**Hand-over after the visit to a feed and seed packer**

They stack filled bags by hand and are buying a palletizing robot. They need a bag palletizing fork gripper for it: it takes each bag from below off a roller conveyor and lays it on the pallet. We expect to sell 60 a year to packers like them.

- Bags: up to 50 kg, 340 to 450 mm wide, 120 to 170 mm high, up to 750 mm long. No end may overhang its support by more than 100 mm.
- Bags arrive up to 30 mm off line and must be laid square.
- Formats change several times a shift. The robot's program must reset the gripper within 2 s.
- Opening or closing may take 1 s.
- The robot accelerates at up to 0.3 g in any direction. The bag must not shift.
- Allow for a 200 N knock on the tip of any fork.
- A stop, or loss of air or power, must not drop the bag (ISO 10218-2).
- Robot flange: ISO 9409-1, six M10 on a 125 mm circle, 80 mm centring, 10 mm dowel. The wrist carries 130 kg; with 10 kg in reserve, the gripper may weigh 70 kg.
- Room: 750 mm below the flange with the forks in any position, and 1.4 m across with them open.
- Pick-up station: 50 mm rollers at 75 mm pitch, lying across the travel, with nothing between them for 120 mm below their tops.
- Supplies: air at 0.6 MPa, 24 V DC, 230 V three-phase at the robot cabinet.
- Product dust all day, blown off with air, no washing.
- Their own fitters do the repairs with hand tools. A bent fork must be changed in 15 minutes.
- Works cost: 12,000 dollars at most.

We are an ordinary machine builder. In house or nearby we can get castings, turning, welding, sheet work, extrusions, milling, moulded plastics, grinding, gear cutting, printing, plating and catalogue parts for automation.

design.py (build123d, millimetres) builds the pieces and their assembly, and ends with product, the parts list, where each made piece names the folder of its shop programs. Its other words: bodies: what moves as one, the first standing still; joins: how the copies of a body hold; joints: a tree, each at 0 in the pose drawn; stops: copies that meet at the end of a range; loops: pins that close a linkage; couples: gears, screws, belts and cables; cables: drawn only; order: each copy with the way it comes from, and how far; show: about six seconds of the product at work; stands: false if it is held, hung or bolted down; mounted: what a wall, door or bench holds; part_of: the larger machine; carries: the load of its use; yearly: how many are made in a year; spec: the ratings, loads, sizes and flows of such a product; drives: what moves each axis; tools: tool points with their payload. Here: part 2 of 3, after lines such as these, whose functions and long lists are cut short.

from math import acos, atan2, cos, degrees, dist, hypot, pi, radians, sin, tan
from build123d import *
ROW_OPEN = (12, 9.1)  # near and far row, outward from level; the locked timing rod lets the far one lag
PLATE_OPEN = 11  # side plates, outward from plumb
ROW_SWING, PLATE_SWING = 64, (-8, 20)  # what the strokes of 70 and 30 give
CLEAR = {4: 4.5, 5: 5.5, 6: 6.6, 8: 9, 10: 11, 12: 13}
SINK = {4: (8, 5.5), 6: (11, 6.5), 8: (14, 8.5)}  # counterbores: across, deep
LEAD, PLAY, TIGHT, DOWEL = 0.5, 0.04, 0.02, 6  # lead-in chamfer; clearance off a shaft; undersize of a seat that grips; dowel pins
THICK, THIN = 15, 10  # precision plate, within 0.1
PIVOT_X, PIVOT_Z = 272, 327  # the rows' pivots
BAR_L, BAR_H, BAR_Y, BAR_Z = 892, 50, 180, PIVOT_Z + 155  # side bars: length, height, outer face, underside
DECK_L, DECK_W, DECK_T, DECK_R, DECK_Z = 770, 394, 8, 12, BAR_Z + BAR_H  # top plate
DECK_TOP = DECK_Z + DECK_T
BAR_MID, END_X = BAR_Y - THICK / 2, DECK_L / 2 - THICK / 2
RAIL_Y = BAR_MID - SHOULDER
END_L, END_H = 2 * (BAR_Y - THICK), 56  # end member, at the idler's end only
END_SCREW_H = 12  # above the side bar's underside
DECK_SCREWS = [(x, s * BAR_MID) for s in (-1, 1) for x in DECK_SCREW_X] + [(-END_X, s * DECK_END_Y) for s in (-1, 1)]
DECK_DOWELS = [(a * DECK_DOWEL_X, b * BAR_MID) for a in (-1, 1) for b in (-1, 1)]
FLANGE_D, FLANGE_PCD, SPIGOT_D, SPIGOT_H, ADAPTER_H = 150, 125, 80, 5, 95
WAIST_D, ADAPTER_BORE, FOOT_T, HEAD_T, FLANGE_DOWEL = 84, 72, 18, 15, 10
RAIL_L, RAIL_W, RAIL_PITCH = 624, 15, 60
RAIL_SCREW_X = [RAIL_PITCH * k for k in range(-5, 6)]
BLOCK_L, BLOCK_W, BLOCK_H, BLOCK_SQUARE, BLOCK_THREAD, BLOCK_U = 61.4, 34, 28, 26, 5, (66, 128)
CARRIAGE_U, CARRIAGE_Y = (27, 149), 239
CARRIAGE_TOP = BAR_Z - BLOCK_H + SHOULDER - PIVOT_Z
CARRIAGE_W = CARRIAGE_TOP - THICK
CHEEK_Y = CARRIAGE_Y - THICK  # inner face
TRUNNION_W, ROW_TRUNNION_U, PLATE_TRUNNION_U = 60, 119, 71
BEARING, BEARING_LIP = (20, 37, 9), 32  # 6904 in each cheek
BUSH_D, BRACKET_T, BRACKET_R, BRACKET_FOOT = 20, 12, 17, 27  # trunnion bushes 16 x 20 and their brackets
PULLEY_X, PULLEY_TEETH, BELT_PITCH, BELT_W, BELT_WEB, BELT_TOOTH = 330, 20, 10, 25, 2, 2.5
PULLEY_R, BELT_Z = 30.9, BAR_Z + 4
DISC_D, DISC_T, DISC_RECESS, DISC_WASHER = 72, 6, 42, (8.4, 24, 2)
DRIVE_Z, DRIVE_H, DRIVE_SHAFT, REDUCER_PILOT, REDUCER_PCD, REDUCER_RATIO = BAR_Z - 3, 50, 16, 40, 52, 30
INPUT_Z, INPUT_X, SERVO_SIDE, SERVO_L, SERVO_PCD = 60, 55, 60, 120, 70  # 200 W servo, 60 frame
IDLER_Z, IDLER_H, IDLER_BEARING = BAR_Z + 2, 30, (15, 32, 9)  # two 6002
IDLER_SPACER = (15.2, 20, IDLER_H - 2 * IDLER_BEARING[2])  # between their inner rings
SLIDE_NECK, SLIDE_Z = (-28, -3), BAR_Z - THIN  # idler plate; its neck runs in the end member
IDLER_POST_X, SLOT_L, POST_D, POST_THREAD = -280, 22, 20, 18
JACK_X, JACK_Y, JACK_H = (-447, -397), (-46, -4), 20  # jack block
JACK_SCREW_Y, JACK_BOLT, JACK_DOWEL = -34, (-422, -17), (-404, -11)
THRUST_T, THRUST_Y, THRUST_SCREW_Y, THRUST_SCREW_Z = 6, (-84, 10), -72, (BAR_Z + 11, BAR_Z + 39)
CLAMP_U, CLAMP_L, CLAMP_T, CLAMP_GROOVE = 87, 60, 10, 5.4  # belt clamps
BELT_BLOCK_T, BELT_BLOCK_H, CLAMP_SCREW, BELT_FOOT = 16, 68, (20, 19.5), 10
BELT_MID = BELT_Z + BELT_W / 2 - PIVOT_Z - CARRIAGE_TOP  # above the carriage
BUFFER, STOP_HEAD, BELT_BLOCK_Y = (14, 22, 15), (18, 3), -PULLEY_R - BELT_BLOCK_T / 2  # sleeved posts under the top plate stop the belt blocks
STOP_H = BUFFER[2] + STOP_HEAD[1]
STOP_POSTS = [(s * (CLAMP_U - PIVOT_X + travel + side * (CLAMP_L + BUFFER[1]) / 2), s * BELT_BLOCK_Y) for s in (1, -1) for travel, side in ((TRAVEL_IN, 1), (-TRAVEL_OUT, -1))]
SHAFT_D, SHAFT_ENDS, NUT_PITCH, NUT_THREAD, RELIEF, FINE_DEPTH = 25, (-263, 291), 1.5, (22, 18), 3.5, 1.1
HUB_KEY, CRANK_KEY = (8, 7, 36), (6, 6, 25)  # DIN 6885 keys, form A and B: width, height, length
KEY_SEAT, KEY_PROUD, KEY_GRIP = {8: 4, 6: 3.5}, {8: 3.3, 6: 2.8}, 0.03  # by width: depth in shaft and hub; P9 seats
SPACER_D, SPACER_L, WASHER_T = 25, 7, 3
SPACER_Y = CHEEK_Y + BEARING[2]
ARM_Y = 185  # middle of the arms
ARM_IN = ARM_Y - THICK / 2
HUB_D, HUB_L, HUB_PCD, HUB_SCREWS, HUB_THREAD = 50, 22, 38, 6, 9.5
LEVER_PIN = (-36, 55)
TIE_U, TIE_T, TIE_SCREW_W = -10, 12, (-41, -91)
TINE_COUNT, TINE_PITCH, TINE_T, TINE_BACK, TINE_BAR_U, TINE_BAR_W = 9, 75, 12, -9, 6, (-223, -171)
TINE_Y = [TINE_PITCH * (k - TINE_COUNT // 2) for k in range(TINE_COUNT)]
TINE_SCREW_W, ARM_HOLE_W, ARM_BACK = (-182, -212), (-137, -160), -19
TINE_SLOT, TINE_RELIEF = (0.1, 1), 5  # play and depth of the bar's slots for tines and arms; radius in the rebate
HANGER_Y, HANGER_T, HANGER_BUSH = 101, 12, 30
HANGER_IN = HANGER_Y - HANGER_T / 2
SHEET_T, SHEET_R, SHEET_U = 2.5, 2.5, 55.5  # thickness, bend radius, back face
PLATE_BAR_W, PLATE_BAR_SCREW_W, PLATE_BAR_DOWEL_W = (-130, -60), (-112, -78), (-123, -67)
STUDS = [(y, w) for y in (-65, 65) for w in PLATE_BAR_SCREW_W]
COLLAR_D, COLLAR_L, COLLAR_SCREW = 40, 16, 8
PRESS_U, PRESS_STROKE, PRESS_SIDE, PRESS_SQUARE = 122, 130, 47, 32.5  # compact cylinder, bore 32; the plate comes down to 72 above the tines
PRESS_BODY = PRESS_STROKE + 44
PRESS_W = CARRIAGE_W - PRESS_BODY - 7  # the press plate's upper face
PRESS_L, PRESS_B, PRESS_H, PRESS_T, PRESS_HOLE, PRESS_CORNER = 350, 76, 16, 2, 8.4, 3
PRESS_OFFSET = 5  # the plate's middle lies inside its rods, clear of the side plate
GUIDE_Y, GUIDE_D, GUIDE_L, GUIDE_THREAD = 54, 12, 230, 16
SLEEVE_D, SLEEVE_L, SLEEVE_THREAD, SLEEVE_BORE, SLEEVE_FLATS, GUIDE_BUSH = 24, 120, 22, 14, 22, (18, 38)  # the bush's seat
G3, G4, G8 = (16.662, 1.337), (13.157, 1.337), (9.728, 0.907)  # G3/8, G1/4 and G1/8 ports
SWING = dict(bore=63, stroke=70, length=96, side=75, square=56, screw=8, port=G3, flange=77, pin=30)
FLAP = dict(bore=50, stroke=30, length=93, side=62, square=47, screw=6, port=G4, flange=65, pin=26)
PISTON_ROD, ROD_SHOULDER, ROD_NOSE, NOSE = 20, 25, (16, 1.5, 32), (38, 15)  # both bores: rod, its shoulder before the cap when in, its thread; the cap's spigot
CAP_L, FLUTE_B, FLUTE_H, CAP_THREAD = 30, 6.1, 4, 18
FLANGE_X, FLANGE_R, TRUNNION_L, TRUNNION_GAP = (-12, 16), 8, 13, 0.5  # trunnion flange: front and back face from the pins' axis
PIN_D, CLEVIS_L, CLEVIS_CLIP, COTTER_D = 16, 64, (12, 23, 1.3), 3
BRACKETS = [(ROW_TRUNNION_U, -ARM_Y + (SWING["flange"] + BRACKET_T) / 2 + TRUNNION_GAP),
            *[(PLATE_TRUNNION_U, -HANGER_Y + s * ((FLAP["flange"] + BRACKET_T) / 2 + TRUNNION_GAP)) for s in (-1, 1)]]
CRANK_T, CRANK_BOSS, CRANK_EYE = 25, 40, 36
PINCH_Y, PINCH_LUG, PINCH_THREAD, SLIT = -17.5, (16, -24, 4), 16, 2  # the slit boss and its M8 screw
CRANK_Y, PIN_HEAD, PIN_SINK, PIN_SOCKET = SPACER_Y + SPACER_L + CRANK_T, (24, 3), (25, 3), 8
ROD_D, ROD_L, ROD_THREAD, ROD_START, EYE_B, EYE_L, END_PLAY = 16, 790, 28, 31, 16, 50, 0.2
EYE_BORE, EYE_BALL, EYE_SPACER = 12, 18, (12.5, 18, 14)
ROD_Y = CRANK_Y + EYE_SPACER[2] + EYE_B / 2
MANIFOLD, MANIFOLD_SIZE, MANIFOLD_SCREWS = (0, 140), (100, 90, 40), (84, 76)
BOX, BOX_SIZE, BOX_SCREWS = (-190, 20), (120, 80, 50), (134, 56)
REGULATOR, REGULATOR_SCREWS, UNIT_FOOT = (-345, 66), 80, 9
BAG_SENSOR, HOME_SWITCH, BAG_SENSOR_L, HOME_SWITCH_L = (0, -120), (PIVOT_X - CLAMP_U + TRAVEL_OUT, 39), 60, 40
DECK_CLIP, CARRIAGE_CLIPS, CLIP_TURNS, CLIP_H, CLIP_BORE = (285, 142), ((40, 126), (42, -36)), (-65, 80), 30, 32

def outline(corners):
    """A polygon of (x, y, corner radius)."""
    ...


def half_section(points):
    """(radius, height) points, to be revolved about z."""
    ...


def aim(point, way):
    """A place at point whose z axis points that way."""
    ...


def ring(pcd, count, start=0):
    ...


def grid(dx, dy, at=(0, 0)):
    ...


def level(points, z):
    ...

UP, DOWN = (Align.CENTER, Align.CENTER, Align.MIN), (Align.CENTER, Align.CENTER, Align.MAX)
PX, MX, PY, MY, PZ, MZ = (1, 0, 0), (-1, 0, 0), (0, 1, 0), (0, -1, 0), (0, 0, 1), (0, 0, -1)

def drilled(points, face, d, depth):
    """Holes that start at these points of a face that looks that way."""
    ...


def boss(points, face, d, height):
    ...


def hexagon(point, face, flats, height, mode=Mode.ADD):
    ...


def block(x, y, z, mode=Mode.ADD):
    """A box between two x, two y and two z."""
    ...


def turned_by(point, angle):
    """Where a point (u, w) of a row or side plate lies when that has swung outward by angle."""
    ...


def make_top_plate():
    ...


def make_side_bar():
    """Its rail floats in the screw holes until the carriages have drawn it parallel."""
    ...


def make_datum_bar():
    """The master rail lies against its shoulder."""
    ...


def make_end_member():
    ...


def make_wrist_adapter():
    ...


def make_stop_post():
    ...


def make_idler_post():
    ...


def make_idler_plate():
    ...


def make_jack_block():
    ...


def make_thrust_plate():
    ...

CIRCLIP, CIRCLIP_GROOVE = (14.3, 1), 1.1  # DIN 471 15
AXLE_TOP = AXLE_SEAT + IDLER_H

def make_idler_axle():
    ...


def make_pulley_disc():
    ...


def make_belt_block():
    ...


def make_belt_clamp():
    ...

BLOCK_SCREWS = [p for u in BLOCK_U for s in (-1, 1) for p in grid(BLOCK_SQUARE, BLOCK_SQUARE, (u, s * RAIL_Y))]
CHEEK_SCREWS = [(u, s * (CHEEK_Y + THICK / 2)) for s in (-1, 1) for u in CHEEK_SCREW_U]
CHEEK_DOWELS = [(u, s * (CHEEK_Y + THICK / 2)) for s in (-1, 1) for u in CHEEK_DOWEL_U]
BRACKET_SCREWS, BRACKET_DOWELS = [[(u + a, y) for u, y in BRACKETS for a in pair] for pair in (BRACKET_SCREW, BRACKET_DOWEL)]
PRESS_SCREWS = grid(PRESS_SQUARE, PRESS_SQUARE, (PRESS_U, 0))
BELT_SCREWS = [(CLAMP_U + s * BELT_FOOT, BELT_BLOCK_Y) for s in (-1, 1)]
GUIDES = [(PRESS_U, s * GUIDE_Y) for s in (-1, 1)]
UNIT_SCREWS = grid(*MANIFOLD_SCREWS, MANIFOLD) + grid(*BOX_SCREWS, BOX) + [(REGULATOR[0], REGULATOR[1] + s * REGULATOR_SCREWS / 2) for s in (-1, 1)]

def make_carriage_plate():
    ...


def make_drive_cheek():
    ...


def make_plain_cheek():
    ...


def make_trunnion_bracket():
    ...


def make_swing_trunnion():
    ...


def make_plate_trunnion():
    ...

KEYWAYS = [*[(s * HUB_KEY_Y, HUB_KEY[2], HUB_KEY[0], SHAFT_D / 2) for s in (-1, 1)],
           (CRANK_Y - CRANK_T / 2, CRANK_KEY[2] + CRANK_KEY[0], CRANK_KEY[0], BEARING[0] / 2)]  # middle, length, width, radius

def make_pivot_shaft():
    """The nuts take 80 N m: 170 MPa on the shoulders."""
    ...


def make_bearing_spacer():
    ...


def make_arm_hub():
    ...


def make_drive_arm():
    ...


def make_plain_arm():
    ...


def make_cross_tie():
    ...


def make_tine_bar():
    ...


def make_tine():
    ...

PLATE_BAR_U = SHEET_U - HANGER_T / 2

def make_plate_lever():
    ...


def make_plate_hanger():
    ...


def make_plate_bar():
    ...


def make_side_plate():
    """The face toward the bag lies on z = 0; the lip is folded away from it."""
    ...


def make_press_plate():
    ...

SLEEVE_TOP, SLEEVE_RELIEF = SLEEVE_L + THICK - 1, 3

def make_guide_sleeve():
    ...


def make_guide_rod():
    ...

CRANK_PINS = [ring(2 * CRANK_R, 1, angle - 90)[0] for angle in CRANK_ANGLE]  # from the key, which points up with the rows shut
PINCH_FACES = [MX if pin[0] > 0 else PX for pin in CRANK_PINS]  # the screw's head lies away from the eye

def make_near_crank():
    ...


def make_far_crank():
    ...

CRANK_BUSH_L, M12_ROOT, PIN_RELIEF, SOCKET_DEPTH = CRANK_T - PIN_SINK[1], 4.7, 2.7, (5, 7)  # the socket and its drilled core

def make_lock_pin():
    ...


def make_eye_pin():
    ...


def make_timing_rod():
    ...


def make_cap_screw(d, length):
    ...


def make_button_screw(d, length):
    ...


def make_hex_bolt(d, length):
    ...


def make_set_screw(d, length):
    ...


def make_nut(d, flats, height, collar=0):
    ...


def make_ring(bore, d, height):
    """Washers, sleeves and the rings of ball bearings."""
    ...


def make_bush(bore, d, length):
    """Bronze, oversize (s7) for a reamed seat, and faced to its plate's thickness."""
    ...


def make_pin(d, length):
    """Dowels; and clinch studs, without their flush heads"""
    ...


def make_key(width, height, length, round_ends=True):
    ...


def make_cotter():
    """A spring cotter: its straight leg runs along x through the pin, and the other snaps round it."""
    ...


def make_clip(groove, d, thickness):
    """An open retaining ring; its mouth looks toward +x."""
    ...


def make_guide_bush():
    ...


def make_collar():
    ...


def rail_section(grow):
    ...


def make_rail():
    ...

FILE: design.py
def make_guide_block():
    with BuildPart() as slider:
        block((-20, 20), (-BLOCK_W / 2, BLOCK_W / 2), (4.3, BLOCK_H))
        block((-BLOCK_L / 2, BLOCK_L / 2), (0.5 - BLOCK_W / 2, BLOCK_W / 2 - 0.5), (4.3, BLOCK_H - 0.5))  # end caps and wipers
        extrude(rail_section(0.05), BLOCK_L, both=True, mode=Mode.SUBTRACT)
        drilled(level(grid(BLOCK_SQUARE, BLOCK_SQUARE), BLOCK_H), PZ, 4, BLOCK_THREAD)
        drilled(level(grid(BLOCK_SQUARE, BLOCK_SQUARE), BLOCK_H), PZ, 3.3, BLOCK_THREAD + 2)
    return slider.part


# ================================================================ bought units
def fluted(side, offset):
    """The section of a cylinder's barrel, with two switch grooves in each face."""
    with BuildSketch() as sketch:
        RectangleRounded(side, side, side / 8)
        with PolarLocations(side / 2, 4):
            with Locations((0, -offset), (0, offset)):
                Rectangle(2 * FLUTE_H, FLUTE_B, mode=Mode.SUBTRACT)
    return sketch.sketch


def lobed(side):
    """The section of a profile barrel: sunk flanks between four corner ribs, and switch grooves above and below."""
    with BuildSketch() as sketch:
        RectangleRounded(side, side, side / 8)
        with PolarLocations(side / 2, 2):
            Polygon((0, -0.3 * side), (0, 0.3 * side), (-3, 0.25 * side), (-3, -0.25 * side), align=None, mode=Mode.SUBTRACT)
        with Locations(*grid(0.4 * side, side)):
            Rectangle(FLUTE_B, 2 * FLUTE_H, mode=Mode.SUBTRACT)
    return sketch.sketch


def barrel_ends(c):
    return FLANGE_X[1], FLANGE_X[1] + c["length"] + c["stroke"]


def ports(c):
    front, rear = barrel_ends(c)
    return [(front + CAP_L / 2, 0, -c["side"] / 2), (rear - CAP_L / 2, 0, -c["side"] / 2)]


def corner_screws(c, x):
    return [(x, y, z) for y, z in grid(c["square"], c["square"])]


def make_barrel(c):
    """The trunnions' axis is y; the rod leaves toward -x."""
    front, rear = barrel_ends(c)
    tube, nose = rear - front - 2 * CAP_L, (front - NOSE[1], 0, 0)
    with BuildPart() as barrel:
        with BuildSketch(Plane.YZ.offset(front), Plane.YZ.offset(rear - CAP_L)):
            RectangleRounded(c["side"], c["side"], c["side"] / 8)
        extrude(amount=CAP_L)
        extrude(Plane.YZ.offset(front + CAP_L) * lobed(c["side"] - 1), tube)
        boss([nose], PX, NOSE[0] - 0.1, NOSE[1])
        drilled([nose], MX, NOSE[0] - 8, 2)  # wiper
        drilled([nose], MX, PISTON_ROD + 0.1, NOSE[1] + CAP_L)
        drilled([(front + CAP_L, 0, 0)], MX, c["bore"], tube)
        drilled(corner_screws(c, front), MX, c["screw"], CAP_THREAD)
        drilled(corner_screws(c, rear), PX, c["screw"], CAP_THREAD)
        drilled(ports(c), MZ, c["port"][0], 10)
    return barrel.part


def reach(trunnion_u, angle):
    """From the trunnions to the clevis pin, and how far the barrel dips toward it."""
    u, w = turned_by(LEVER_PIN, angle)
    return hypot(trunnion_u - u, TRUNNION_W - w), degrees(atan2(TRUNNION_W - w, trunnion_u - u))


SWING_OUT, FLAP_OUT = reach(ROW_TRUNNION_U, 0)[0], reach(PLATE_TRUNNION_U, PLATE_SWING[0])[0]  # at the end of the stroke


def rod_tip(c, out):
    """From the clevis pin. The lock nut stands 4 clear of the rod's shoulder, so that the link can be set 4 shorter or longer: the shut position is set by it."""
    return out - c["stroke"] + FLANGE_X[1] - ROD_SHOULDER - ROD_NOSE[2]


def make_piston_rod(c, out):
    """The clevis pin is the origin."""
    tip, piston = rod_tip(c, out), out + FLANGE_X[1] + CAP_L
    with BuildPart() as rod:
        boss([(tip, 0, 0)], PX, ROD_NOSE[0], ROD_NOSE[2])
        boss([(piston, 0, 0)], MX, PISTON_ROD, piston - tip - ROD_NOSE[2])
        boss([(piston, 0, 0)], PX, c["bore"] - 0.1, c["length"] - 2 * CAP_L)
    return rod.part


def make_clevis():
    with BuildPart() as clevis:
        with BuildSketch(Plane.XZ):
            add(outline([(-19, -PIN_D, 10), (40, -PIN_D, 0), (40, PIN_D, 0), (-19, PIN_D, 10)]))
        extrude(amount=PIN_D, both=True)
        boss([(40, 0, 0)], PX, 26, CLEVIS_L - 40)
        block((-CLEVIS_L / 2, CLEVIS_L / 2), (-PIN_D / 2 - 0.2, PIN_D / 2 + 0.2), (-PIN_D, PIN_D), Mode.SUBTRACT)
        drilled([(0, PIN_D, 0)], PY, PIN_D + PLAY, 2 * PIN_D)
        drilled([(CLEVIS_L, 0, 0)], PX, ROD_NOSE[0], CLEVIS_L / 2)
    return clevis.part


PIN_GRIP = 2 * PIN_D + END_PLAY


def make_clevis_pin(cotter):
    """With a cross hole for a spring cotter, or else a groove for an E-clip."""
    r, (groove, _, thick), end = PIN_D / 2, CLEVIS_CLIP, -PIN_GRIP - (9 if cotter else 4.5)
    with BuildPart() as pin:
        revolve(half_section([(0, 3), (r + 1.5, 3), (r + 2, 2.5), (r + 2, 0), (r, 0), (r, end + 1), (r - 1, end), (0, end)]), Axis.Z)
        if cotter:
            drilled([(r, 0, -PIN_GRIP - COTTER_D / 2)], PX, COTTER_D + 0.2, PIN_D)
        else:
            revolve(half_section([(groove / 2, -PIN_GRIP), (r, -PIN_GRIP), (r, -PIN_GRIP - thick - 0.05), (groove / 2, -PIN_GRIP - thick - 0.05)]), Axis.Z, mode=Mode.SUBTRACT)
    return pin.part


PRESS_CAP, PRESS_PISTON = 16, 12
PRESS_PORTS = [(-PRESS_SIDE / 2, 0, -12), (-PRESS_SIDE / 2, 0, PRESS_CAP - PRESS_BODY)]


def make_press_barrel():
    """It hangs from z = 0."""
    with BuildPart() as barrel:
        extrude(fluted(PRESS_SIDE, 11), -PRESS_BODY)
        with BuildSketch(Plane.XY.offset(-PRESS_BODY)):
            RectangleRounded(PRESS_SIDE, PRESS_SIDE, PRESS_SIDE / 8)
        extrude(amount=PRESS_CAP / 2)  # end cover
        drilled([(0, 0, -PRESS_CAP)], PZ, 32, PRESS_STROKE + PRESS_PISTON)
        drilled([(0, 0, -PRESS_BODY)], MZ, GUIDE_D + 0.1, PRESS_CAP)
        drilled(level(grid(PRESS_SQUARE, PRESS_SQUARE), 0), PZ, 6, 18)
        drilled(PRESS_PORTS, MX, G8[0], 7)
    return barrel.part


def make_press_rod():
    length = CARRIAGE_W - PRESS_W - PRESS_CAP
    with BuildPart() as rod:
        Cylinder(GUIDE_D / 2, length, align=UP)
        boss([(0, 0, length)], MZ, 31.9, PRESS_PISTON)
        drilled([(0, 0, 0)], MZ, 8, 16)
    return rod.part


def make_speed_controller(thread, size, tube):
    """Banjo throttle valve; the push-in mouth looks toward +x, 1.4 sizes out and 1 size up."""
    with BuildPart() as valve:
        Cylinder(thread[0] / 2, size / 2 - 1, align=DOWN)
        hexagon((0, 0, 0), PZ, size, 5)
        Cylinder(size / 2 - 0.5, 1.5 * size, align=UP)
        Cylinder(size / 4, 1.8 * size, align=UP)
        boss([(0, 0, size)], PX, 0.75 * size, 1.4 * size)
        drilled([(1.4 * size, 0, size)], PX, tube + 0.1, 0.7 * size)
    return valve.part


CHECK_SIZE = 18
CHECK_PORTS = [(0, 18, z) for z in (14, 27)]  # tapping for the other valve's pilot; its own pilot


def make_check_valve():
    """Pilot check valve with throttle and bleed button, screwed straight into the port; the push-in mouth lies as on the throttle valves."""
    with BuildPart() as valve:
        add(make_speed_controller(G3, CHECK_SIZE, 8))
        Cylinder(CHECK_SIZE / 2 - 0.5, 32, align=UP)
        Cylinder(CHECK_SIZE / 4, 37, align=UP)
        boss(CHECK_PORTS, MY, 9, 12)
        drilled(CHECK_PORTS, PY, 4.1, 8)
        boss([(0, 0, 27)], MY, 7, 12)  # bleed button
    return valve.part


PRESSURE_SWITCH_L = 42


def make_pressure_switch():
    with BuildPart() as switch:
        Cylinder(G8[0] / 2, 7, align=DOWN)
        hexagon((0, 0, 0), PZ, 17, 8)
        Cylinder(8, PRESSURE_SWITCH_L - 8, align=UP)
        Cylinder(4.5, PRESSURE_SWITCH_L, align=UP)
    return switch.part


SWITCH_L = 28


def make_cylinder_switch():
    with BuildPart() as switch:
        Box(SWITCH_L, FLUTE_B, FLUTE_H + 2, align=UP)
    return switch.part


def toothed(height):
    """A T10 pulley's rim."""
    with BuildSketch() as rim:
        Circle(PULLEY_R)
        with PolarLocations(PULLEY_R, PULLEY_TEETH):
            Polygon((-2.6, -1.9), (0.5, -3.2), (0.5, 3.2), (-2.6, 1.9), align=None, mode=Mode.SUBTRACT)
    extrude(rim.sketch, height)


def make_drive_pulley():
    with BuildPart() as pulley:
        toothed(36)
        Cylinder(18, DRIVE_H, align=UP)
        Hole(DRIVE_SHAFT / 2)
        block((0, DRIVE_SHAFT / 2 + 2.3), (-2.5, 2.5), (0, DRIVE_H), Mode.SUBTRACT)
    return pulley.part


def make_idler_pulley():
    with BuildPart() as pulley:
        toothed(IDLER_H)
        boss([(0, 0, 0), (0, 0, IDLER_H - 1.5)], PZ, 2 * PULLEY_R + 6, 1.5)
        Hole(14)
        for z, face in ((0, MZ), (IDLER_H, PZ)):
            drilled([(0, 0, z)], face, IDLER_BEARING[1] - TIGHT, IDLER_BEARING[2])
    return pulley.part


def make_belt():
    tooth = [(-2.75, -0.3), (2.75, -0.3), (1.75, BELT_TOOTH), (-1.75, BELT_TOOTH)]
    back, run = PULLEY_R + BELT_WEB, range(-PULLEY_X, PULLEY_X + 1, BELT_PITCH)
    outer = [Pos(x, back) for x in run] + [Pos(PULLEY_X, 0) * Rot(Z=-360 * k / PULLEY_TEETH) * Pos(0, back) for k in range(1, PULLEY_TEETH // 2)]
    inner = [Pos(x, PULLEY_R) * Rot(Z=180) for x in run[2:-2]]  # none drawn where the pulleys mesh
    with BuildPart() as belt:
        with BuildSketch():
            SlotCenterToCenter(2 * PULLEY_X, 2 * back)
            SlotCenterToCenter(2 * PULLEY_X, 2 * PULLEY_R, mode=Mode.SUBTRACT)
            with Locations(*[Rot(Z=a) * place for a in (0, 180) for place in outer + inner]):
                Polygon(*tooth, align=None)
        extrude(amount=BELT_W)
    return belt.part


SHAFT_TOP, SHAFT_L = DRIVE_Z + DRIVE_H - DECK_TOP, 32  # the reducer's shaft shoulder, from its face
SERVO_SCREWS = [(-INPUT_X, y, INPUT_Z + z) for y, z in ring(SERVO_PCD, 4, 45)]


def make_reducer_housing():
    side = SERVO_SIDE / 2
    with BuildPart() as housing:
        Cylinder(side, INPUT_Z - side, align=UP)
        Cylinder((REDUCER_PILOT - PLAY) / 2, 3, align=DOWN)
        block((-INPUT_X, side), (-side, side), (INPUT_Z - side, INPUT_Z + side))
        drilled([(0, 0, -3)], MZ, 22.1, INPUT_Z)
        drilled([(0, 0, 14)], MZ, 44, 24)
        drilled([(-INPUT_X, 0, INPUT_Z)], MX, 22.1, INPUT_X + 16)
        drilled([(-INPUT_X + 20, 0, INPUT_Z)], MX, 30, 10)
        drilled([(-INPUT_X, 0, INPUT_Z)], MX, 50, 4)
        drilled(level(ring(REDUCER_PCD, 4, 45), 0), MZ, 5, 12)
        drilled(SERVO_SCREWS, MX, 5, 14)
    return housing.part


def make_reducer_output():
    with BuildPart() as shaft:
        boss([(0, 0, SHAFT_TOP)], MZ, DRIVE_SHAFT - PLAY / 2, SHAFT_L)
        boss([(0, 0, SHAFT_TOP)], PZ, 22, INPUT_Z - 12 - SHAFT_TOP)
        boss([(0, 0, 14.1)], PZ, 43.5, 23.8)  # planet carrier
        drilled([(0, 0, SHAFT_TOP - SHAFT_L)], MZ, 8, 20)
        with BuildSketch(Plane((DRIVE_SHAFT / 2 - 3, 0, SHAFT_TOP - SHAFT_L / 2), x_dir=PZ, z_dir=PX)):
            SlotOverall(25, 5 - KEY_GRIP)
        extrude(amount=5, mode=Mode.SUBTRACT)
    return shaft.part


def make_reducer_input():
    with BuildPart() as shaft:
        boss([(6 - INPUT_X, 0, INPUT_Z)], PX, 22, INPUT_X + 8)
        boss([(20.1 - INPUT_X, 0, INPUT_Z)], PX, 29.5, 9.8)
        drilled([(6 - INPUT_X, 0, INPUT_Z)], MX, 14, 26)
        block((6 - INPUT_X, 32 - INPUT_X), (-2.5, 2.5), (INPUT_Z, INPUT_Z + 9.3), Mode.SUBTRACT)
    return shaft.part


SERVO_PLUGS = [(-40, -SERVO_SIDE / 2 - 14, 0), (-100, -SERVO_SIDE / 2 - 14, 0)]  # motor and brake; encoder


def make_servo_stator():
    """Its face lies on x = 0."""
    with BuildPart() as servo:
        with BuildSketch(Plane.YZ):
            RectangleRounded(SERVO_SIDE, SERVO_SIDE, 4)
        extrude(amount=-SERVO_L)
        drilled([(-8, y, z) for y, z in ring(SERVO_PCD + 2, 4, 45)], PX, 15, SERVO_L)
        boss([(0, 0, 0)], PX, 50 - PLAY, 3)
        drilled([(0, y, z) for y, z in ring(SERVO_PCD, 4, 45)], PX, CLEAR[5], 8)
        drilled([(3, 0, 0)], PX, 14.1, SERVO_L - 10)
        drilled([(-15, 0, 0)], PX, 31, 50)
        boss(SERVO_PLUGS, PY, 18, 14)
    return servo.part


def make_servo_rotor():
    with BuildPart() as rotor:
        boss([(30, 0, 0)], MX, 14, SERVO_L + 15)
        block((8, 28), (-2.5, 2.5), (4, 9))  # key
        boss([(-15.1, 0, 0)], MX, 30, 49.8)
    return rotor.part


LOCK_L, LOCK_R, LOCK_FACE, LOCK_THREAD = 60, 19, ROD_Y - CRANK_Y - END_PLAY, 13
LOCK_PORTS = [(x, LOCK_R + 9, 0) for x in (-14, 14)]  # air; the switch that reports it open


def make_rod_lock():
    """The rod runs along x, through the spring, piston and clamping cone."""
    with BuildPart() as lock:
        with BuildSketch(Plane.YZ):
            add(outline([(-LOCK_FACE, -LOCK_R, 5), (LOCK_R, -LOCK_R, 12), (LOCK_R, LOCK_R, 12), (-LOCK_FACE, LOCK_R, 5)]))
        extrude(amount=LOCK_L / 2, both=True)
        for face in (PX, MX):
            hexagon((face[0] * LOCK_L / 2, 0, 0), face, 24, 10)
        drilled([(LOCK_L, 0, 0)], PX, ROD_D + PLAY, 2 * LOCK_L)
        drilled([(0, -LOCK_FACE, 0)], MY, 12, LOCK_THREAD)
        boss(LOCK_PORTS, MY, 9, 10)
        drilled(LOCK_PORTS, PY, 4.1, 8)
    return lock.part


def make_rod_end():
    with BuildPart() as eye:
        boss([(0, -6, 0)], PY, 32, 12)
        boss([(10, 0, 0)], PX, 12, 10)
        boss([(EYE_L, 0, 0)], MX, 17.5, EYE_L - 18)
        hexagon((EYE_L, 0, 0), MX, 19, 7)
        drilled([(EYE_L, 0, 0)], PX, 12, 22)
        drilled([(0, EYE_B / 2, 0)], PY, EYE_BALL + 0.1, EYE_B)
    return eye.part


OUTLETS = [(y, z, d) for y, d in ((-18, 8), (0, 8), (18, 6)) for z in (16, 31)]  # in each end of the manifold: row, side plate, press
SERVICE_PORTS = [((-30, -36, 30), 8), ((-12, -36, 30), 8), ((8, -36, 30), 6), ((-24, 36, 24), 4)]  # to and from the regulator; valve cable; rod lock
SWITCH_PORT = (26, -30, 24)  # G1/8 in the supply gallery


def make_valve_manifold():
    x, y, z = MANIFOLD_SIZE
    with BuildPart() as manifold:
        Box(x, y, UNIT_FOOT, align=UP)
        Box(x, 60, z, align=UP)
        with Locations(*[(0, 15 * (k - 1.5), z) for k in range(4)]):
            Box(84, 14, 26, align=UP)  # valves for rows, side plates, presses and rod lock
        for face in (PX, MX):
            for b, c, d in OUTLETS:
                boss([(face[0] * x / 2, b, c)], face, d + 5, 6)
                drilled([(face[0] * (x / 2 + 6), b, c)], face, d + 0.1, 14)
        boss([(b, 30, 24) for b in (0, 24)], PY, 16, 12)  # inlet and silencer
        drilled([(0, 42, 24)], PY, 12.1, 16)
        for mouth, d in SERVICE_PORTS:
            boss([mouth], PY if mouth[1] < 0 else MY, d + 5, 6)
            drilled([mouth], MY if mouth[1] < 0 else PY, d + 0.1, 10)
        drilled([SWITCH_PORT], MY, G8[0], 9)
        drilled(level(grid(*MANIFOLD_SCREWS), UNIT_FOOT), PZ, CLEAR[5], UNIT_FOOT)
    return manifold.part


SOCKET_X, SOCKET_Z = [18 * (k - 2.5) for k in range(6)], {-1: (30,), 1: (22, 39)}  # one row in front, two at the back


def make_junction_box():
    x, y, z = BOX_SIZE
    with BuildPart() as box:
        with BuildSketch():
            RectangleRounded(x, y, 6)
        extrude(amount=z)
        Box(x + 28, y - 10, UNIT_FOOT, align=UP)
        for face in (PY, MY):
            boss([(b, face[1] * y / 2, c) for b in SOCKET_X for c in SOCKET_Z[face[1]]], face, 12, 10)
        boss([(x / 2, 0, 30)], PX, 14, 10)
        boss([(b, 0, z) for b in (-36, 0, 36)], PZ, 24, 18)  # to the robot: signals, motor, encoder
        drilled(level(grid(*BOX_SCREWS), UNIT_FOOT), PZ, CLEAR[5], UNIT_FOOT)
    return box.part


REGULATOR_PORTS, REGULATOR_PLUG = [(0, s * 26, 62) for s in (-1, 1)], (0, 0, 80)


def make_regulator():
    with BuildPart() as regulator:
        Box(24, REGULATOR_SCREWS + 12, UNIT_FOOT, align=UP)
        Box(40, 66, 45, align=UP)
        Box(40, 34, 70, align=UP)  # pilot valves and pressure sensor
        boss([REGULATOR_PLUG], MZ, 12, 10)
        boss(REGULATOR_PORTS, MZ, 14, 17)
        drilled(REGULATOR_PORTS, PZ, 8.1, 14)
        drilled([(0, s * REGULATOR_SCREWS / 2, UNIT_FOOT) for s in (-1, 1)], PZ, CLEAR[5], UNIT_FOOT)
    return regulator.part


def make_sensor(d, length):
    """A threaded barrel that senses toward -z."""
    with BuildPart() as sensor:
        Cylinder(d / 2, length - 5, align=UP)
        Cylinder(d / 2 - 2, length, align=UP)
    return sensor.part


def make_hose_clip():
    """The tubes run along x."""
    with BuildPart() as clip:
        Box(14, 18, 14, align=UP)
        boss([(-7, 0, CLIP_H)], PX, CLIP_BORE + 6, 14)
        drilled([(7, 0, CLIP_H)], PX, CLIP_BORE, 14)
        drilled([(0, 0, 0)], MZ, 6, 12)
    return clip.part


# ================================================================ where the copies stand
def at(points, face):
    return [aim(p, face) for p in points]


def upright(y, u=0, w=0):
    """For a flat piece whose x is u and whose y is w; it reaches from y toward -y."""
    return Pos(u, y, w) * Rot(90, 0, 0)


def crosswise(u, w=0, y=0):
    """For a flat piece whose x runs along the row and whose y is w; it reaches from u outward."""
    return Plane((u, y, w), x_dir=MY, z_dir=MX).location


def along(y, face, u=0, w=0):
    """For a round piece on an axis along the row; its x stays +x."""
    return Plane((u, y, w), x_dir=PX, z_dir=face).location


BOTH = [Location(), Rot(0, 0, 180)]
FLIP = Rot(180, 0, 0)
SIDES = ("near", "far")
CARRIAGE = [turn * Pos(-PIVOT_X, 0, PIVOT_Z) for turn in BOTH]
ROW = [c * Rot(0, angle, 0) for c, angle in zip(CARRIAGE, ROW_OPEN)]
SHAFT = [row * turn * Rot(0, -90, 0) for row, turn in zip(ROW, BOTH)]  # both cranks are at the back, and the keys point up
PLATE = [c * Rot(0, PLATE_OPEN, 0) for c in CARRIAGE]
SWING_BARREL = [c * Pos(ROW_TRUNNION_U, -ARM_Y, TRUNNION_W) * Rot(0, -reach(ROW_TRUNNION_U, a)[1], 0) for c, a in zip(CARRIAGE, ROW_OPEN)]
SWING_ROD = [b * Pos(-reach(ROW_TRUNNION_U, a)[0], 0, 0) for b, a in zip(SWING_BARREL, ROW_OPEN)]
FLAP_BARREL = [c * Pos(PLATE_TRUNNION_U, -HANGER_Y, TRUNNION_W) * Rot(0, -reach(PLATE_TRUNNION_U, PLATE_OPEN)[1], 0) for c in CARRIAGE]
FLAP_ROD = [b * Pos(-reach(PLATE_TRUNNION_U, PLATE_OPEN)[0], 0, 0) for b in FLAP_BARREL]
PRESS = [c * Pos(PRESS_U, 0, PRESS_W) for c in CARRIAGE]
LOCK_AT, EYE_AT = [(shaft * Pos(u, ROD_Y, w)).position for shaft, (u, w) in zip(SHAFT, CRANK_PINS)]
ROD_WAY = (LOCK_AT - EYE_AT).normalized()
ROD, LOCK = [Plane(p, x_dir=way, z_dir=way.cross(Vector(PY))).location for p, way in ((EYE_AT, ROD_WAY), (LOCK_AT, -ROD_WAY))]
REDUCER = Pos(PULLEY_X, 0, DECK_TOP)
SERVO = REDUCER * Pos(-INPUT_X, 0, INPUT_Z)
IDLER = Pos(-PULLEY_X, 0, IDLER_Z)
IDLER_BEARINGS = [IDLER, IDLER * Pos(0, 0, IDLER_H - IDLER_BEARING[2])]
JACK_Z, THRUST_X = BAR_Z + JACK_H / 2, -DECK_L / 2 - THRUST_T
KEY_ON = Plane((0, 0, 0), x_dir=PZ, z_dir=PX).location

ON_FRAME = {
    "Top plate": [Pos(0, 0, DECK_Z)],
    "Side bar": [upright(THICK - BAR_Y, 0, BAR_Z)],
    "Datum bar": [BOTH[1] * upright(THICK - BAR_Y, 0, BAR_Z)],
    "End member": [crosswise(THICK - DECK_L / 2, DECK_Z - END_H)],
    "End screw": [aim((-END_X, s * (BAR_Y - SINK[6][1]), BAR_Z + END_SCREW_H), (0, s, 0)) for s in (-1, 1)],
    "Deck screw": at(level(DECK_SCREWS, DECK_TOP), PZ),
    "Deck dowel": at(level(DECK_DOWELS, DECK_Z - 12), PZ),
    "Wrist adapter": [Pos(0, 0, DECK_TOP)],
    "Adapter screw": at(level(ring(FLANGE_PCD, 6, 30), DECK_Z), MZ),
    "Adapter dowel": [Pos(FLANGE_PCD / 2, 0, DECK_Z + 1)],
    "Flange dowel": [Pos(0, FLANGE_PCD / 2, DECK_TOP + ADAPTER_H - 12)],
    "Flange bolt": at(level(ring(FLANGE_PCD, 6), DECK_TOP + ADAPTER_H - HEAD_T), MZ),
    "Rail": [Pos(0, s * RAIL_Y, BAR_Z) * FLIP for s in (-1, 1)],
    "Rail screw": at([(x, s * RAIL_Y, BAR_Z - RAIL_W + 5.3) for s in (-1, 1) for x in RAIL_SCREW_X], MZ),
    "Stop post": at(level(STOP_POSTS, DECK_Z - STOP_H), PZ),
    "Buffer": at(level(STOP_POSTS, DECK_Z), MZ),
    "Idler post": [Pos(IDLER_POST_X, 0, BAR_Z)],
    "Post screw": at(level([*STOP_POSTS, (IDLER_POST_X, 0)], DECK_TOP), PZ),
    "Slide screw": [aim((IDLER_POST_X, 0, SLIDE_Z - 1.6), MZ)],
    "Post washer": [aim((IDLER_POST_X, 0, SLIDE_Z), MZ)],
    "Idler plate": [Pos(0, 0, SLIDE_Z)],
    "Jack block": [Pos(0, 0, BAR_Z)],
    "Jack dowel": [Pos(*JACK_DOWEL, SLIDE_Z + 1)],
    "Jack bolt": [Pos(*JACK_BOLT, BAR_Z + JACK_H)],
    "Jack washer": [aim((*JACK_BOLT, SLIDE_Z), MZ)],
    "Jack screw": [aim((THRUST_X - 70, JACK_SCREW_Y, JACK_Z), MX)],
    "Jack nut": [aim((*JACK_BOLT, SLIDE_Z - 2.5), MZ), aim((JACK_X[0], JACK_SCREW_Y, JACK_Z), MX)],
    "Thrust plate": [crosswise(-DECK_L / 2)],
    "Thrust screw": at([(THRUST_X, THRUST_SCREW_Y, z) for z in THRUST_SCREW_Z], MX),
    "Idler axle": [Pos(-PULLEY_X, 0, BAR_Z)],
    "Idler inner ring": IDLER_BEARINGS,
    "Idler spacer": [IDLER * Pos(0, 0, IDLER_BEARING[2])],
    "Idler circlip": [Pos(-PULLEY_X, 0, BAR_Z + AXLE_TOP)],
    "Pulley disc": [aim((-PULLEY_X, 0, SLIDE_Z), MZ)],
    "Disc washer": [aim((-PULLEY_X, 0, SLIDE_Z - DISC_T + 2), MZ)],
    "Axle bolt": [aim((-PULLEY_X, 0, SLIDE_Z - DISC_T + 2 - DISC_WASHER[2]), MZ)],
    "Belt": [Pos(0, 0, BELT_Z)],
    "Reducer housing": [REDUCER],
    "Reducer screw": [REDUCER * p for p in at(level(ring(REDUCER_PCD, 4, 45), -DECK_T), MZ)],
    "Servo stator": [SERVO],
    "Servo screw": [REDUCER * Pos(-8, 0, 0) * p for p in at(SERVO_SCREWS, MX)],
    "Valve manifold": [Pos(*MANIFOLD, DECK_TOP)],
    "Pressure switch": [Pos(*MANIFOLD, DECK_TOP) * aim(SWITCH_PORT, MY)],
    "Junction box": [Pos(*BOX, DECK_TOP)],
    "Regulator": [Pos(*REGULATOR, DECK_TOP)],
    "Unit screw": at(level(UNIT_SCREWS, DECK_TOP + UNIT_FOOT), PZ),
    "Bag sensor": [Pos(*BAG_SENSOR, DECK_Z - 10)],
    "Bag sensor nut": [Pos(*BAG_SENSOR, DECK_TOP)],
    "Home switch": [Pos(*HOME_SWITCH, PIVOT_Z + CARRIAGE_TOP + BELT_BLOCK_H + 2)],
    "Home switch nut": [Pos(*HOME_SWITCH, DECK_TOP)],
    "Hose clip": [Pos(s * DECK_CLIP[0], DECK_CLIP[1], DECK_TOP) for s in (-1, 1)],
    "Deck clip screw": at([(s * DECK_CLIP[0], DECK_CLIP[1], DECK_Z) for s in (-1, 1)], MZ),
}
ON_PULLEY = {
    "Reducer output": [REDUCER],
    "Pulley key": [REDUCER * Pos(DRIVE_SHAFT / 2 - 3, 0, SHAFT_TOP - SHAFT_L / 2) * KEY_ON],
    "Drive pulley": [Pos(PULLEY_X, 0, DRIVE_Z)],
    "Pulley disc": [aim((PULLEY_X, 0, DRIVE_Z), MZ)],
    "Disc washer": [aim((PULLEY_X, 0, DRIVE_Z - DISC_T + 2), MZ)],
    "Pulley bolt": [aim((PULLEY_X, 0, DRIVE_Z - DISC_T + 2 - DISC_WASHER[2]), MZ)],
}
ON_ROTOR = {"Servo rotor": [SERVO], "Reducer input": [REDUCER]}
ON_IDLER = {"Idler pulley": [IDLER], "Idler outer ring": IDLER_BEARINGS}

PRESS_TOP = Pos(PRESS_U, 0, CARRIAGE_W)
PRESS_VALVES = [PRESS_TOP * Plane(p, x_dir=way, z_dir=MX).location for p, way in zip(PRESS_PORTS, ((0, 1, -2), (0, -1, 4)))]
PRESS_SWITCH = PRESS_TOP * Plane((-11, PRESS_SIDE / 2 - FLUTE_H, -PRESS_CAP - SWITCH_L / 2), x_dir=MZ, z_dir=PY).location

BELT_BLOCK = Plane((CLAMP_U, -PULLEY_R - BELT_BLOCK_T, CARRIAGE_TOP), x_dir=MX, z_dir=PY).location
ON_CARRIAGE = {
    "Carriage plate": [Pos(0, 0, CARRIAGE_W)],
    "Guide block": [Pos(u, s * RAIL_Y, BAR_Z - PIVOT_Z) * FLIP for u in BLOCK_U for s in (-1, 1)],
    "Block screw": at(level(BLOCK_SCREWS, CARRIAGE_W + SINK[4][1]), MZ),
    "Drive cheek": [upright(-CHEEK_Y)],
    "Plain cheek": [upright(CARRIAGE_Y)],
    "Cheek screw": at(level(CHEEK_SCREWS, CARRIAGE_TOP), PZ),
    "Cheek dowel": at(level(CHEEK_DOWELS, CARRIAGE_W - 10), PZ),
    "Pivot outer ring": [along(-CHEEK_Y, MY), along(CHEEK_Y, PY)],
    "Trunnion bracket": [upright(y + BRACKET_T / 2, u, TRUNNION_W) for u, y in BRACKETS],
    "Trunnion bush": [along(-CHEEK_Y, MY, ROW_TRUNNION_U, TRUNNION_W), *[along(y + BRACKET_T / 2, MY, u, TRUNNION_W) for u, y in BRACKETS]],
    "Bracket screw": at(level(BRACKET_SCREWS, CARRIAGE_TOP), PZ),
    "Bracket dowel": at(level(BRACKET_DOWELS, CARRIAGE_W - 10), PZ),
    "Press barrel": [PRESS_TOP],
    "Press barrel screw": at(level(PRESS_SCREWS, CARRIAGE_TOP), PZ),
    "Press throttle": PRESS_VALVES,
    "Press switch": [PRESS_SWITCH],
    "Guide sleeve": at(level(GUIDES, CARRIAGE_W - SLEEVE_L), PZ),
    "Guide bush": at(level(GUIDES, CARRIAGE_W - SLEEVE_L), PZ),
    "Belt block": [BELT_BLOCK],
    "Belt block screw": at(level(BELT_SCREWS, CARRIAGE_W), MZ),
    "Belt clamp": [upright(CLAMP_T - PULLEY_R, CLAMP_U, CARRIAGE_TOP + BELT_MID)],
    "Belt clamp screw": at([(u, -PULLEY_R - BELT_BLOCK_T, w) for u, w in grid(2 * CLAMP_SCREW[0], 2 * CLAMP_SCREW[1], (CLAMP_U, CARRIAGE_TOP + BELT_MID))], MY),
}
CLIPS = [Pos(*clip, CARRIAGE_W) * Rot(0, 0, turn) * FLIP for clip, turn in zip(CARRIAGE_CLIPS, CLIP_TURNS)]  # both looms come from the back
ON_ONE_CARRIAGE = [{"Hose clip": [clip], "Carriage clip screw": [Pos(clip.position + Vector(0, 0, THICK))]} for clip in CLIPS]
ON_ROW = {
    "Drive arm": [upright(-ARM_IN)],
    "Plain arm": [upright(ARM_IN + THICK)],
    "Arm bush": [along(-ARM_IN, MY, *LEVER_PIN)],
    "Hub screw": [aim((u, s * (ARM_IN - HUB_L), w), (0, -s, 0)) for s in (-1, 1) for u, w in ring(HUB_PCD, HUB_SCREWS)],
    "Cross tie": [crosswise(TIE_U + TIE_T / 2)],
    "Tie screw": [aim((TIE_U, s * (ARM_IN + THICK), w), (0, s, 0)) for s in (-1, 1) for w in TIE_SCREW_W],
    "Tine bar": [crosswise(TINE_BAR_U + THIN - TINE_SLOT[1])],
    "Arm screw": at([(ARM_BACK, s * ARM_Y, w) for s in (-1, 1) for w in TINE_SCREW_W], MX),
    "Tine": [upright(y + TINE_T / 2) for y in TINE_Y],
    "Tine screw": at([(TINE_BACK, y, w) for y in TINE_Y for w in TINE_SCREW_W], MX),
}
COLLAR_Y, NUT_Y = HANGER_Y + HANGER_T / 2 + END_PLAY, (-SPACER_Y - SPACER_L, CRANK_Y)
ON_SHAFT = {
    "Pivot shaft": [along(0, PY)],
    "Collar": [along(-COLLAR_Y, MY), along(COLLAR_Y, PY)],
    "Collar screw": at([(SHAFT_D / 2 + 8 - PLAY / 2, s * (COLLAR_Y + COLLAR_L / 2), 0) for s in (-1, 1)], PX),
    "Hub key": [along(y, PY, radius - KEY_SEAT[width]) * KEY_ON for y, _, width, radius in KEYWAYS[:2]],
    "Crank key": [along(y, PY, radius - KEY_SEAT[width]) * KEY_ON for y, _, width, radius in KEYWAYS[2:]],
    "Arm hub": [along(-ARM_IN, PY), along(ARM_IN, MY)],
    "Hub set screw": at([(SHAFT_D / 2 - KEY_SEAT[HUB_KEY[0]] + HUB_KEY[1] + 8, s * (ARM_IN - HUB_L / 2), 0) for s in (-1, 1)], PX),
    "Pivot inner ring": [along(-CHEEK_Y, MY), along(CHEEK_Y, PY)],
    "Bearing spacer": [along(-SPACER_Y, MY), along(SPACER_Y, PY)],
    "Shaft washer": [along(NUT_Y[0], MY), along(NUT_Y[1], PY)],
    "Shaft nut": [along(NUT_Y[0] - WASHER_T, MY), along(NUT_Y[1] + WASHER_T, PY)],
}
PINCH_SCREWS = [aim((face[0] * (CRANK_BOSS / 2 - SINK[8][1]), CRANK_Y - CRANK_T / 2, PINCH_Y), face) for face in PINCH_FACES]
ON_ONE_SHAFT = [
    {"Near crank": [upright(CRANK_Y)], "Pinch screw": PINCH_SCREWS[:1], "Crank bush": [along(CRANK_Y, MY, *CRANK_PINS[0])]},
    {"Far crank": [upright(CRANK_Y)], "Pinch screw": PINCH_SCREWS[1:], **{name: [along(y, PY, *CRANK_PINS[1])] for name, y in (
        ("Eye pin", CRANK_Y - CRANK_BUSH_L), ("Eye spacer", CRANK_Y), ("Rod end ball", ROD_Y - EYE_B / 2), ("Eye nut", ROD_Y + EYE_B / 2))}},
]
ON_PLATE = {
    "Plate lever": [upright(-HANGER_IN)],
    "Plate hanger": [upright(HANGER_IN + HANGER_T)],
    "Hanger bush": [along(-HANGER_IN, MY), along(HANGER_IN, PY)],
    "Lever bush": [along(-HANGER_IN, MY, *LEVER_PIN)],
    "Plate bar": [crosswise(SHEET_U)],
    "Hanger screw": [aim((PLATE_BAR_U, s * (HANGER_IN + HANGER_T), w), (0, s, 0)) for s in (-1, 1) for w in PLATE_BAR_SCREW_W],
    "Hanger dowel": [along(s * (HANGER_IN - 10), (0, s, 0), PLATE_BAR_U, w) for s in (-1, 1) for w in PLATE_BAR_DOWEL_W],
    "Side plate": [crosswise(SHEET_U + SHEET_T)],
    "Plate stud": at([(SHEET_U + SHEET_T, y, w) for y, w in STUDS], MX),
    "Plate nut": at([(SHEET_U - HANGER_T, y, w) for y, w in STUDS], MX),
}
ON_PRESS = {
    "Press rod": [Location()],
    "Guide rod": [Pos(0, s * GUIDE_Y, 0) for s in (-1, 1)],
    "Press plate": [Pos(PRESS_OFFSET, 0, -PRESS_T) * Rot(0, 0, 90)],
    "Press rod screw": [aim((0, 0, -PRESS_T), MZ)],
    "Guide rod screw": at([(0, s * GUIDE_Y, -PRESS_T) for s in (-1, 1)], MZ),
}


def throttles(c):
    return [Pos(p) * Rot(0, 0, turn) * FLIP for p, turn in zip(ports(c), (140, 165))]


def barrel_switches(c):
    """One at each end of the stroke, in the two lower grooves."""
    (front, rear), side = barrel_ends(c), c["side"] - 1
    return [Pos(x, y, FLUTE_H - side / 2) * Rot(0, 0, 180) * FLIP for x, y in ((front + CAP_L + 16, -side / 5), (rear - CAP_L - 16, side / 5))]


def on_barrel(kind, c):
    return {f"{kind} barrel": [Location()], f"{kind} trunnion": [Plane((FLANGE_X[1], 0, 0), x_dir=PZ, z_dir=MX).location],
            f"{kind} trunnion pin": [along(s * (c["flange"] / 2 + TRUNNION_L - c["pin"]), (0, s, 0)) for s in (-1, 1)],
            f"{kind} throttle": throttles(c), f"{kind} switch": barrel_switches(c), f"{kind} flange screw": at(corner_screws(c, FLANGE_X[0] + SINK[c["screw"]][1]), MX)}


def on_piston_rod(kind, turn, clip_y):
    return {f"{kind} rod": [Location()], f"{kind} clevis": [Location()], f"{kind} rod nut": [aim((CLEVIS_L, 0, 0), PX)],
            f"{kind} pin": [Rot(0, turn, 0) * along(-PIN_D, MY)], f"{kind} clip": [Rot(0, turn, 0) * along(PIN_GRIP - PIN_D + clip_y, PY)]}


ON_ROD = {"Timing rod": [aim((ROD_START, 0, 0), PX)], "Rod end": [Location()], "Rod end nut": [aim((EYE_L, 0, 0), PX)]}
ON_LOCK = {"Rod lock": [Location()], "Lock pin": [along(CRANK_Y - CRANK_BUSH_L - ROD_Y, PY)]}

LINKS = [("frame", Location(), ON_FRAME), ("drive pulley", Location(), ON_PULLEY), ("servo rotor", Location(), ON_ROTOR), ("idler", Location(), ON_IDLER),
         ("timing rod", ROD, ON_ROD), ("rod lock", LOCK, ON_LOCK)]
for k, side in enumerate(SIDES):
    LINKS += [
        (f"{side} carriage", CARRIAGE[k], ON_CARRIAGE), (f"{side} carriage", CARRIAGE[k], ON_ONE_CARRIAGE[k]),
        (f"{side} row", ROW[k], ON_ROW), (f"{side} row", SHAFT[k], ON_SHAFT), (f"{side} row", SHAFT[k], ON_ONE_SHAFT[k]),
        (f"{side} plate", PLATE[k], ON_PLATE), (f"{side} press", PRESS[k], ON_PRESS),
        (f"{side} swing barrel", SWING_BARREL[k], on_barrel("Swing", SWING)), (f"{side} swing rod", SWING_ROD[k], on_piston_rod("Swing", -135, COTTER_D / 2)),
        (f"{side} plate barrel", FLAP_BARREL[k], on_barrel("Plate", FLAP)), (f"{side} plate rod", FLAP_ROD[k], on_piston_rod("Plate", 0, 0)),
    ]
COPIES = {}  # piece: (copy's name, body, place) for each copy
for body, origin, table in LINKS:
    for piece, spots in table.items():
        for spot in spots:
            found = COPIES.setdefault(piece, [])
            found.append((f"{piece}-{len(found) + 1}", body, origin * spot))


def placed(piece, shape):
    return [place * shape for _, _, place in COPIES[piece]]


if __name__ == "__main__":
    assembly = Compound(children=[
        *placed("Side bar", make_side_bar()),  # Side bar
        *placed("Datum bar", make_datum_bar()),  # Datum bar
        *placed("End member", make_end_member()),  # End member
        *placed("Wrist adapter", make_wrist_adapter()),  # Wrist adapter
        *placed("Stop post", make_stop_post()),  # Stop post
        *placed("Idler post", make_idler_post()),  # Idler post
        *placed("Idler plate", make_idler_plate()),  # Idler plate
        *placed("Pulley disc", make_pulley_disc()),  # Pulley disc
        *placed("Belt block", make_belt_block()),  # Belt block
        *placed("Belt clamp", make_belt_clamp()),  # Belt clamp
        *placed("Drive cheek", make_drive_cheek()),  # Drive cheek
        *placed("Plain cheek", make_plain_cheek()),  # Plain cheek
        *placed("Trunnion bracket", make_trunnion_bracket()),  # Trunnion bracket
        *placed("Drive arm", make_drive_arm()),  # Drive arm
        *placed("Plain arm", make_plain_arm()),  # Plain arm
        *placed("Cross tie", make_cross_tie()),  # Cross tie
        *placed("Tine bar", make_tine_bar()),  # Tine bar
        *placed("Plate lever", make_plate_lever()),  # Plate lever
        *placed("Plate hanger", make_plate_hanger()),  # Plate hanger
        *placed("Plate bar", make_plate_bar()),  # Plate bar
        *placed("Tine", make_tine()),  # Tine
        *placed("Top plate", make_top_plate()),  # Top plate
        *placed("Jack block", make_jack_block()),  # Jack block
        *placed("Carriage plate", make_carriage_plate()),  # Carriage plate
        *placed("Guide sleeve", make_guide_sleeve()),  # Guide sleeve
        *placed("Side plate", make_side_plate()),  # Side plate
        *placed("Press plate", make_press_plate()),  # Press plate
        *placed("Thrust plate", make_thrust_plate()),  # Thrust plate
        *placed("Idler axle", make_idler_axle()),  # Idler axle
        *placed("Bearing spacer", make_bearing_spacer()),  # Bearing spacer
        *placed("Guide rod", make_guide_rod()),  # Guide rod
        *placed("Lock pin", make_lock_pin()),  # Lock pin
        *placed("Eye pin", make_eye_pin()),  # Eye pin
        *placed("Timing rod", make_timing_rod()),  # Timing rod
        *placed("Pivot shaft", make_pivot_shaft()),  # Pivot shaft
        *placed("Arm hub", make_arm_hub()),  # Arm hub
        *placed("Near crank", make_near_crank()),  # Near crank
        *placed("Far crank", make_far_crank()),  # Far crank
        *placed("Swing trunnion", make_swing_trunnion()),  # Swing trunnion
        *placed("Plate trunnion", make_plate_trunnion()),  # Plate trunnion
        *placed("Block screw", make_cap_screw(4, 12)),  # Block screw
        *placed("Rail screw", make_cap_screw(4, 20)),  # Rail screw
        *placed("Unit screw", make_cap_screw(5, 16)),  # Unit screw
        *placed("Reducer screw", make_cap_screw(5, 16)),  # Reducer screw
        *placed("Servo screw", make_cap_screw(5, 20)),  # Servo screw
        *placed("Belt clamp screw", make_cap_screw(5, 25)),  # Belt clamp screw
        *placed("Hub screw", make_cap_screw(5, 30)),  # Hub screw
        *placed("Deck clip screw", make_cap_screw(6, 16)),  # Deck clip screw
        *placed("End screw", make_cap_screw(6, 20)),  # End screw
        *placed("Thrust screw", make_cap_screw(6, 20)),  # Thrust screw
        *placed("Tine screw", make_cap_screw(6, 25)),  # Tine screw
        *placed("Hanger screw", make_cap_screw(6, 25)),  # Hanger screw
        *placed("Belt block screw", make_cap_screw(6, 25)),  # Belt block screw
        *placed("Plate flange screw", make_cap_screw(6, 35)),  # Plate flange screw
        *placed("Carriage clip screw", make_cap_screw(6, 25)),  # Carriage clip screw
        *placed("Tie screw", make_cap_screw(6, 30)),  # Tie screw
        *placed("Bracket screw", make_cap_screw(6, 30)),  # Bracket screw
        *placed("Press barrel screw", make_cap_screw(6, 30)),  # Press barrel screw
        *placed("Arm screw", make_cap_screw(6, 35)),  # Arm screw
        *placed("Deck screw", make_cap_screw(8, 20)),  # Deck screw
        *placed("Post screw", make_cap_screw(8, 20)),  # Post screw
        *placed("Slide screw", make_cap_screw(8, 25)),  # Slide screw
        *placed("Pinch screw", make_cap_screw(8, 25)),  # Pinch screw
        *placed("Cheek screw", make_cap_screw(8, 30)),  # Cheek screw
        *placed("Swing flange screw", make_cap_screw(8, 35)),  # Swing flange screw
        *placed("Adapter screw", make_cap_screw(10, 25)),  # Adapter screw
        *placed("Guide rod screw", make_button_screw(6, 16)),  # Guide rod screw
        *placed("Press rod screw", make_button_screw(8, 16)),  # Press rod screw
        *placed("Hub set screw", make_set_screw(5, 8)),  # Hub set screw
        *placed("Collar screw", make_set_screw(COLLAR_SCREW, 8)),  # Collar screw
        *placed("Axle bolt", make_hex_bolt(8, 25)),  # Axle bolt
        *placed("Pulley bolt", make_hex_bolt(8, 40)),  # Pulley bolt
        *placed("Jack bolt", make_hex_bolt(12, 45)),  # Jack bolt
        *placed("Jack screw", make_hex_bolt(12, 70)),  # Jack screw
        *placed("Jack nut", make_nut(12, 18, 10.8)),  # Jack nut
        *placed("Shaft nut", make_nut(20, 30, 18)),  # Shaft nut
        *placed("Rod end nut", make_nut(12, 18, 6)),  # Rod end nut
        *placed("Home switch nut", make_nut(12, 18, 6)),  # Home switch nut
        *placed("Plate rod nut", make_nut(16, 24, 8)),  # Plate rod nut
        *placed("Swing rod nut", make_nut(16, 24, 8)),  # Swing rod nut
        *placed("Plate nut", make_nut(6, 10, 5.2, 1.8)),  # Plate nut
        *placed("Eye nut", make_nut(12, 18, 10.8, 3.6)),  # Eye nut
        *placed("Post washer", make_ring(8.4, 16, 1.6)),  # Post washer
        *placed("Jack washer", make_ring(13, 24, 2.5)),  # Jack washer
        *placed("Disc washer", make_ring(*DISC_WASHER)),  # Disc washer
        *placed("Shaft washer", make_ring(21, 37, WASHER_T)),  # Shaft washer
        *placed("Swing clip", make_cotter()),  # Swing clip
        *placed("Plate clip", make_clip(*CLEVIS_CLIP)),  # Plate clip
        *placed("Deck dowel", make_pin(6, 20)),  # Deck dowel
        *placed("Adapter dowel", make_pin(6, 20)),  # Adapter dowel
        *placed("Jack dowel", make_pin(6, 20)),  # Jack dowel
        *placed("Cheek dowel", make_pin(6, 20)),  # Cheek dowel
        *placed("Bracket dowel", make_pin(6, 20)),  # Bracket dowel
        *placed("Hanger dowel", make_pin(6, 20)),  # Hanger dowel
        *placed("Flange dowel", make_pin(10, 20)),  # Flange dowel
        *placed("Plate stud", make_pin(6, 25)),  # Plate stud
        *placed("Idler inner ring", make_ring(IDLER_BEARING[0], 20.4, IDLER_BEARING[2])),  # Idler inner ring
        *placed("Idler outer ring", make_ring(20.5, *IDLER_BEARING[1:])),  # Idler outer ring
        *placed("Flange bolt", make_hex_bolt(10, 30)),  # Flange bolt
        *placed("Rail", make_rail()),  # Rail
        *placed("Guide block", make_guide_block()),  # Guide block
        *placed("Buffer", make_ring(*BUFFER)),  # Buffer
        *placed("Belt", make_belt()),  # Belt
        *placed("Drive pulley", make_drive_pulley()),  # Drive pulley
        *placed("Idler pulley", make_idler_pulley()),  # Idler pulley
        *placed("Idler spacer", make_ring(*IDLER_SPACER)),  # Idler spacer
        *placed("Idler circlip", make_clip(CIRCLIP[0], 20, CIRCLIP[1])),  # Idler circlip
        *placed("Pulley key", make_key(5, 5, 25)),  # Pulley key
        *placed("Hub key", make_key(*HUB_KEY)),  # Hub key
        *placed("Crank key", make_key(*CRANK_KEY, False)),  # Crank key
        *placed("Reducer housing", make_reducer_housing()),  # Reducer housing
        *placed("Reducer output", make_reducer_output()),  # Reducer output
        *placed("Reducer input", make_reducer_input()),  # Reducer input
        *placed("Servo stator", make_servo_stator()),  # Servo stator
        *placed("Servo rotor", make_servo_rotor()),  # Servo rotor
        *placed("Pivot inner ring", make_ring(BEARING[0], 25.4, BEARING[2])),  # Pivot inner ring
        *placed("Pivot outer ring", make_ring(25.5, *BEARING[1:])),  # Pivot outer ring
        *placed("Trunnion bush", make_bush(PIN_D + PLAY, BUSH_D, BRACKET_T)),  # Trunnion bush
        *placed("Arm bush", make_bush(PIN_D + PLAY, BUSH_D, THICK)),  # Arm bush
        *placed("Crank bush", make_bush(PIN_D, BUSH_D, CRANK_BUSH_L)),  # Crank bush
        *placed("Hanger bush", make_bush(SHAFT_D, HANGER_BUSH, HANGER_T)),  # Hanger bush
        *placed("Lever bush", make_bush(PIN_D + PLAY, BUSH_D, HANGER_T)),  # Lever bush
        *placed("Guide bush", make_guide_bush()),  # Guide bush
        *placed("Collar", make_collar()),  # Collar
        *placed("Swing barrel", make_barrel(SWING)),  # Swing barrel
        *placed("Swing rod", make_piston_rod(SWING, SWING_OUT)),  # Swing rod
        *placed("Swing switch", make_cylinder_switch()),  # Swing switch
        *placed("Swing trunnion pin", make_pin(PIN_D, SWING["pin"])),  # Swing trunnion pin
        *placed("Swing clevis", make_clevis()),  # Swing clevis
        *placed("Swing pin", make_clevis_pin(True)),  # Swing pin
        *placed("Swing throttle", make_check_valve()),  # Swing throttle
        *placed("Plate barrel", make_barrel(FLAP)),  # Plate barrel
        *placed("Plate rod", make_piston_rod(FLAP, FLAP_OUT)),  # Plate rod
        *placed("Plate switch", make_cylinder_switch()),  # Plate switch
        *placed("Plate trunnion pin", make_pin(PIN_D, FLAP["pin"])),  # Plate trunnion pin
        *placed("Plate clevis", make_clevis()),  # Plate clevis
        *placed("Plate pin", make_clevis_pin(False)),  # Plate pin
        *placed("Plate throttle", make_speed_controller(G4, 16, 8)),  # Plate throttle
        *placed("Press barrel", make_press_barrel()),  # Press barrel
        *placed("Press rod", make_press_rod()),  # Press rod
        *placed("Press throttle", make_speed_controller(G8, 12, 6)),  # Press throttle
        *placed("Press switch", make_cylinder_switch()),  # Press switch
        *placed("Rod lock", make_rod_lock()),  # Rod lock
        *placed("Rod end", make_rod_end()),  # Rod end
        *placed("Rod end ball", make_ring(EYE_BORE, EYE_BALL, EYE_B)),  # Rod end ball
        *placed("Eye spacer", make_ring(*EYE_SPACER)),  # Eye spacer
        *placed("Valve manifold", make_valve_manifold()),  # Valve manifold
        *placed("Pressure switch", make_pressure_switch()),  # Pressure switch
        *placed("Junction box", make_junction_box()),  # Junction box
        *placed("Regulator", make_regulator()),  # Regulator
        *placed("Bag sensor", make_sensor(18, BAG_SENSOR_L)),  # Bag sensor
        *placed("Bag sensor nut", make_nut(18, 24, 4)),  # Bag sensor nut
        *placed("Home switch", make_sensor(12, HOME_SWITCH_L)),  # Home switch
        *placed("Hose clip", make_hose_clip()),  # Hose clip
    ])


# ================================================================ the product
ALUMINIUM = {"material": "aluminium 6061-T6", "finish": "aluminium"}  # clear anodised
STAINLESS = {"material": "stainless steel 304", "finish": "#85837e stainless steel"}
TURNED = {"material": "stainless steel 303", "finish": "stainless steel"}
BLACKENED = {"material": "steel C45", "finish": "blackened steel"}
PLATED = {"material": "alloy steel 42CrMo4", "finish": "zinc steel"}
SLEEVE_THREADS = [{"male": True, "d": SLEEVE_THREAD, "pitch": 1.5, "from": [0, 0, SLEEVE_L + SLEEVE_RELIEF], "to": [0, 0, SLEEVE_TOP]}]
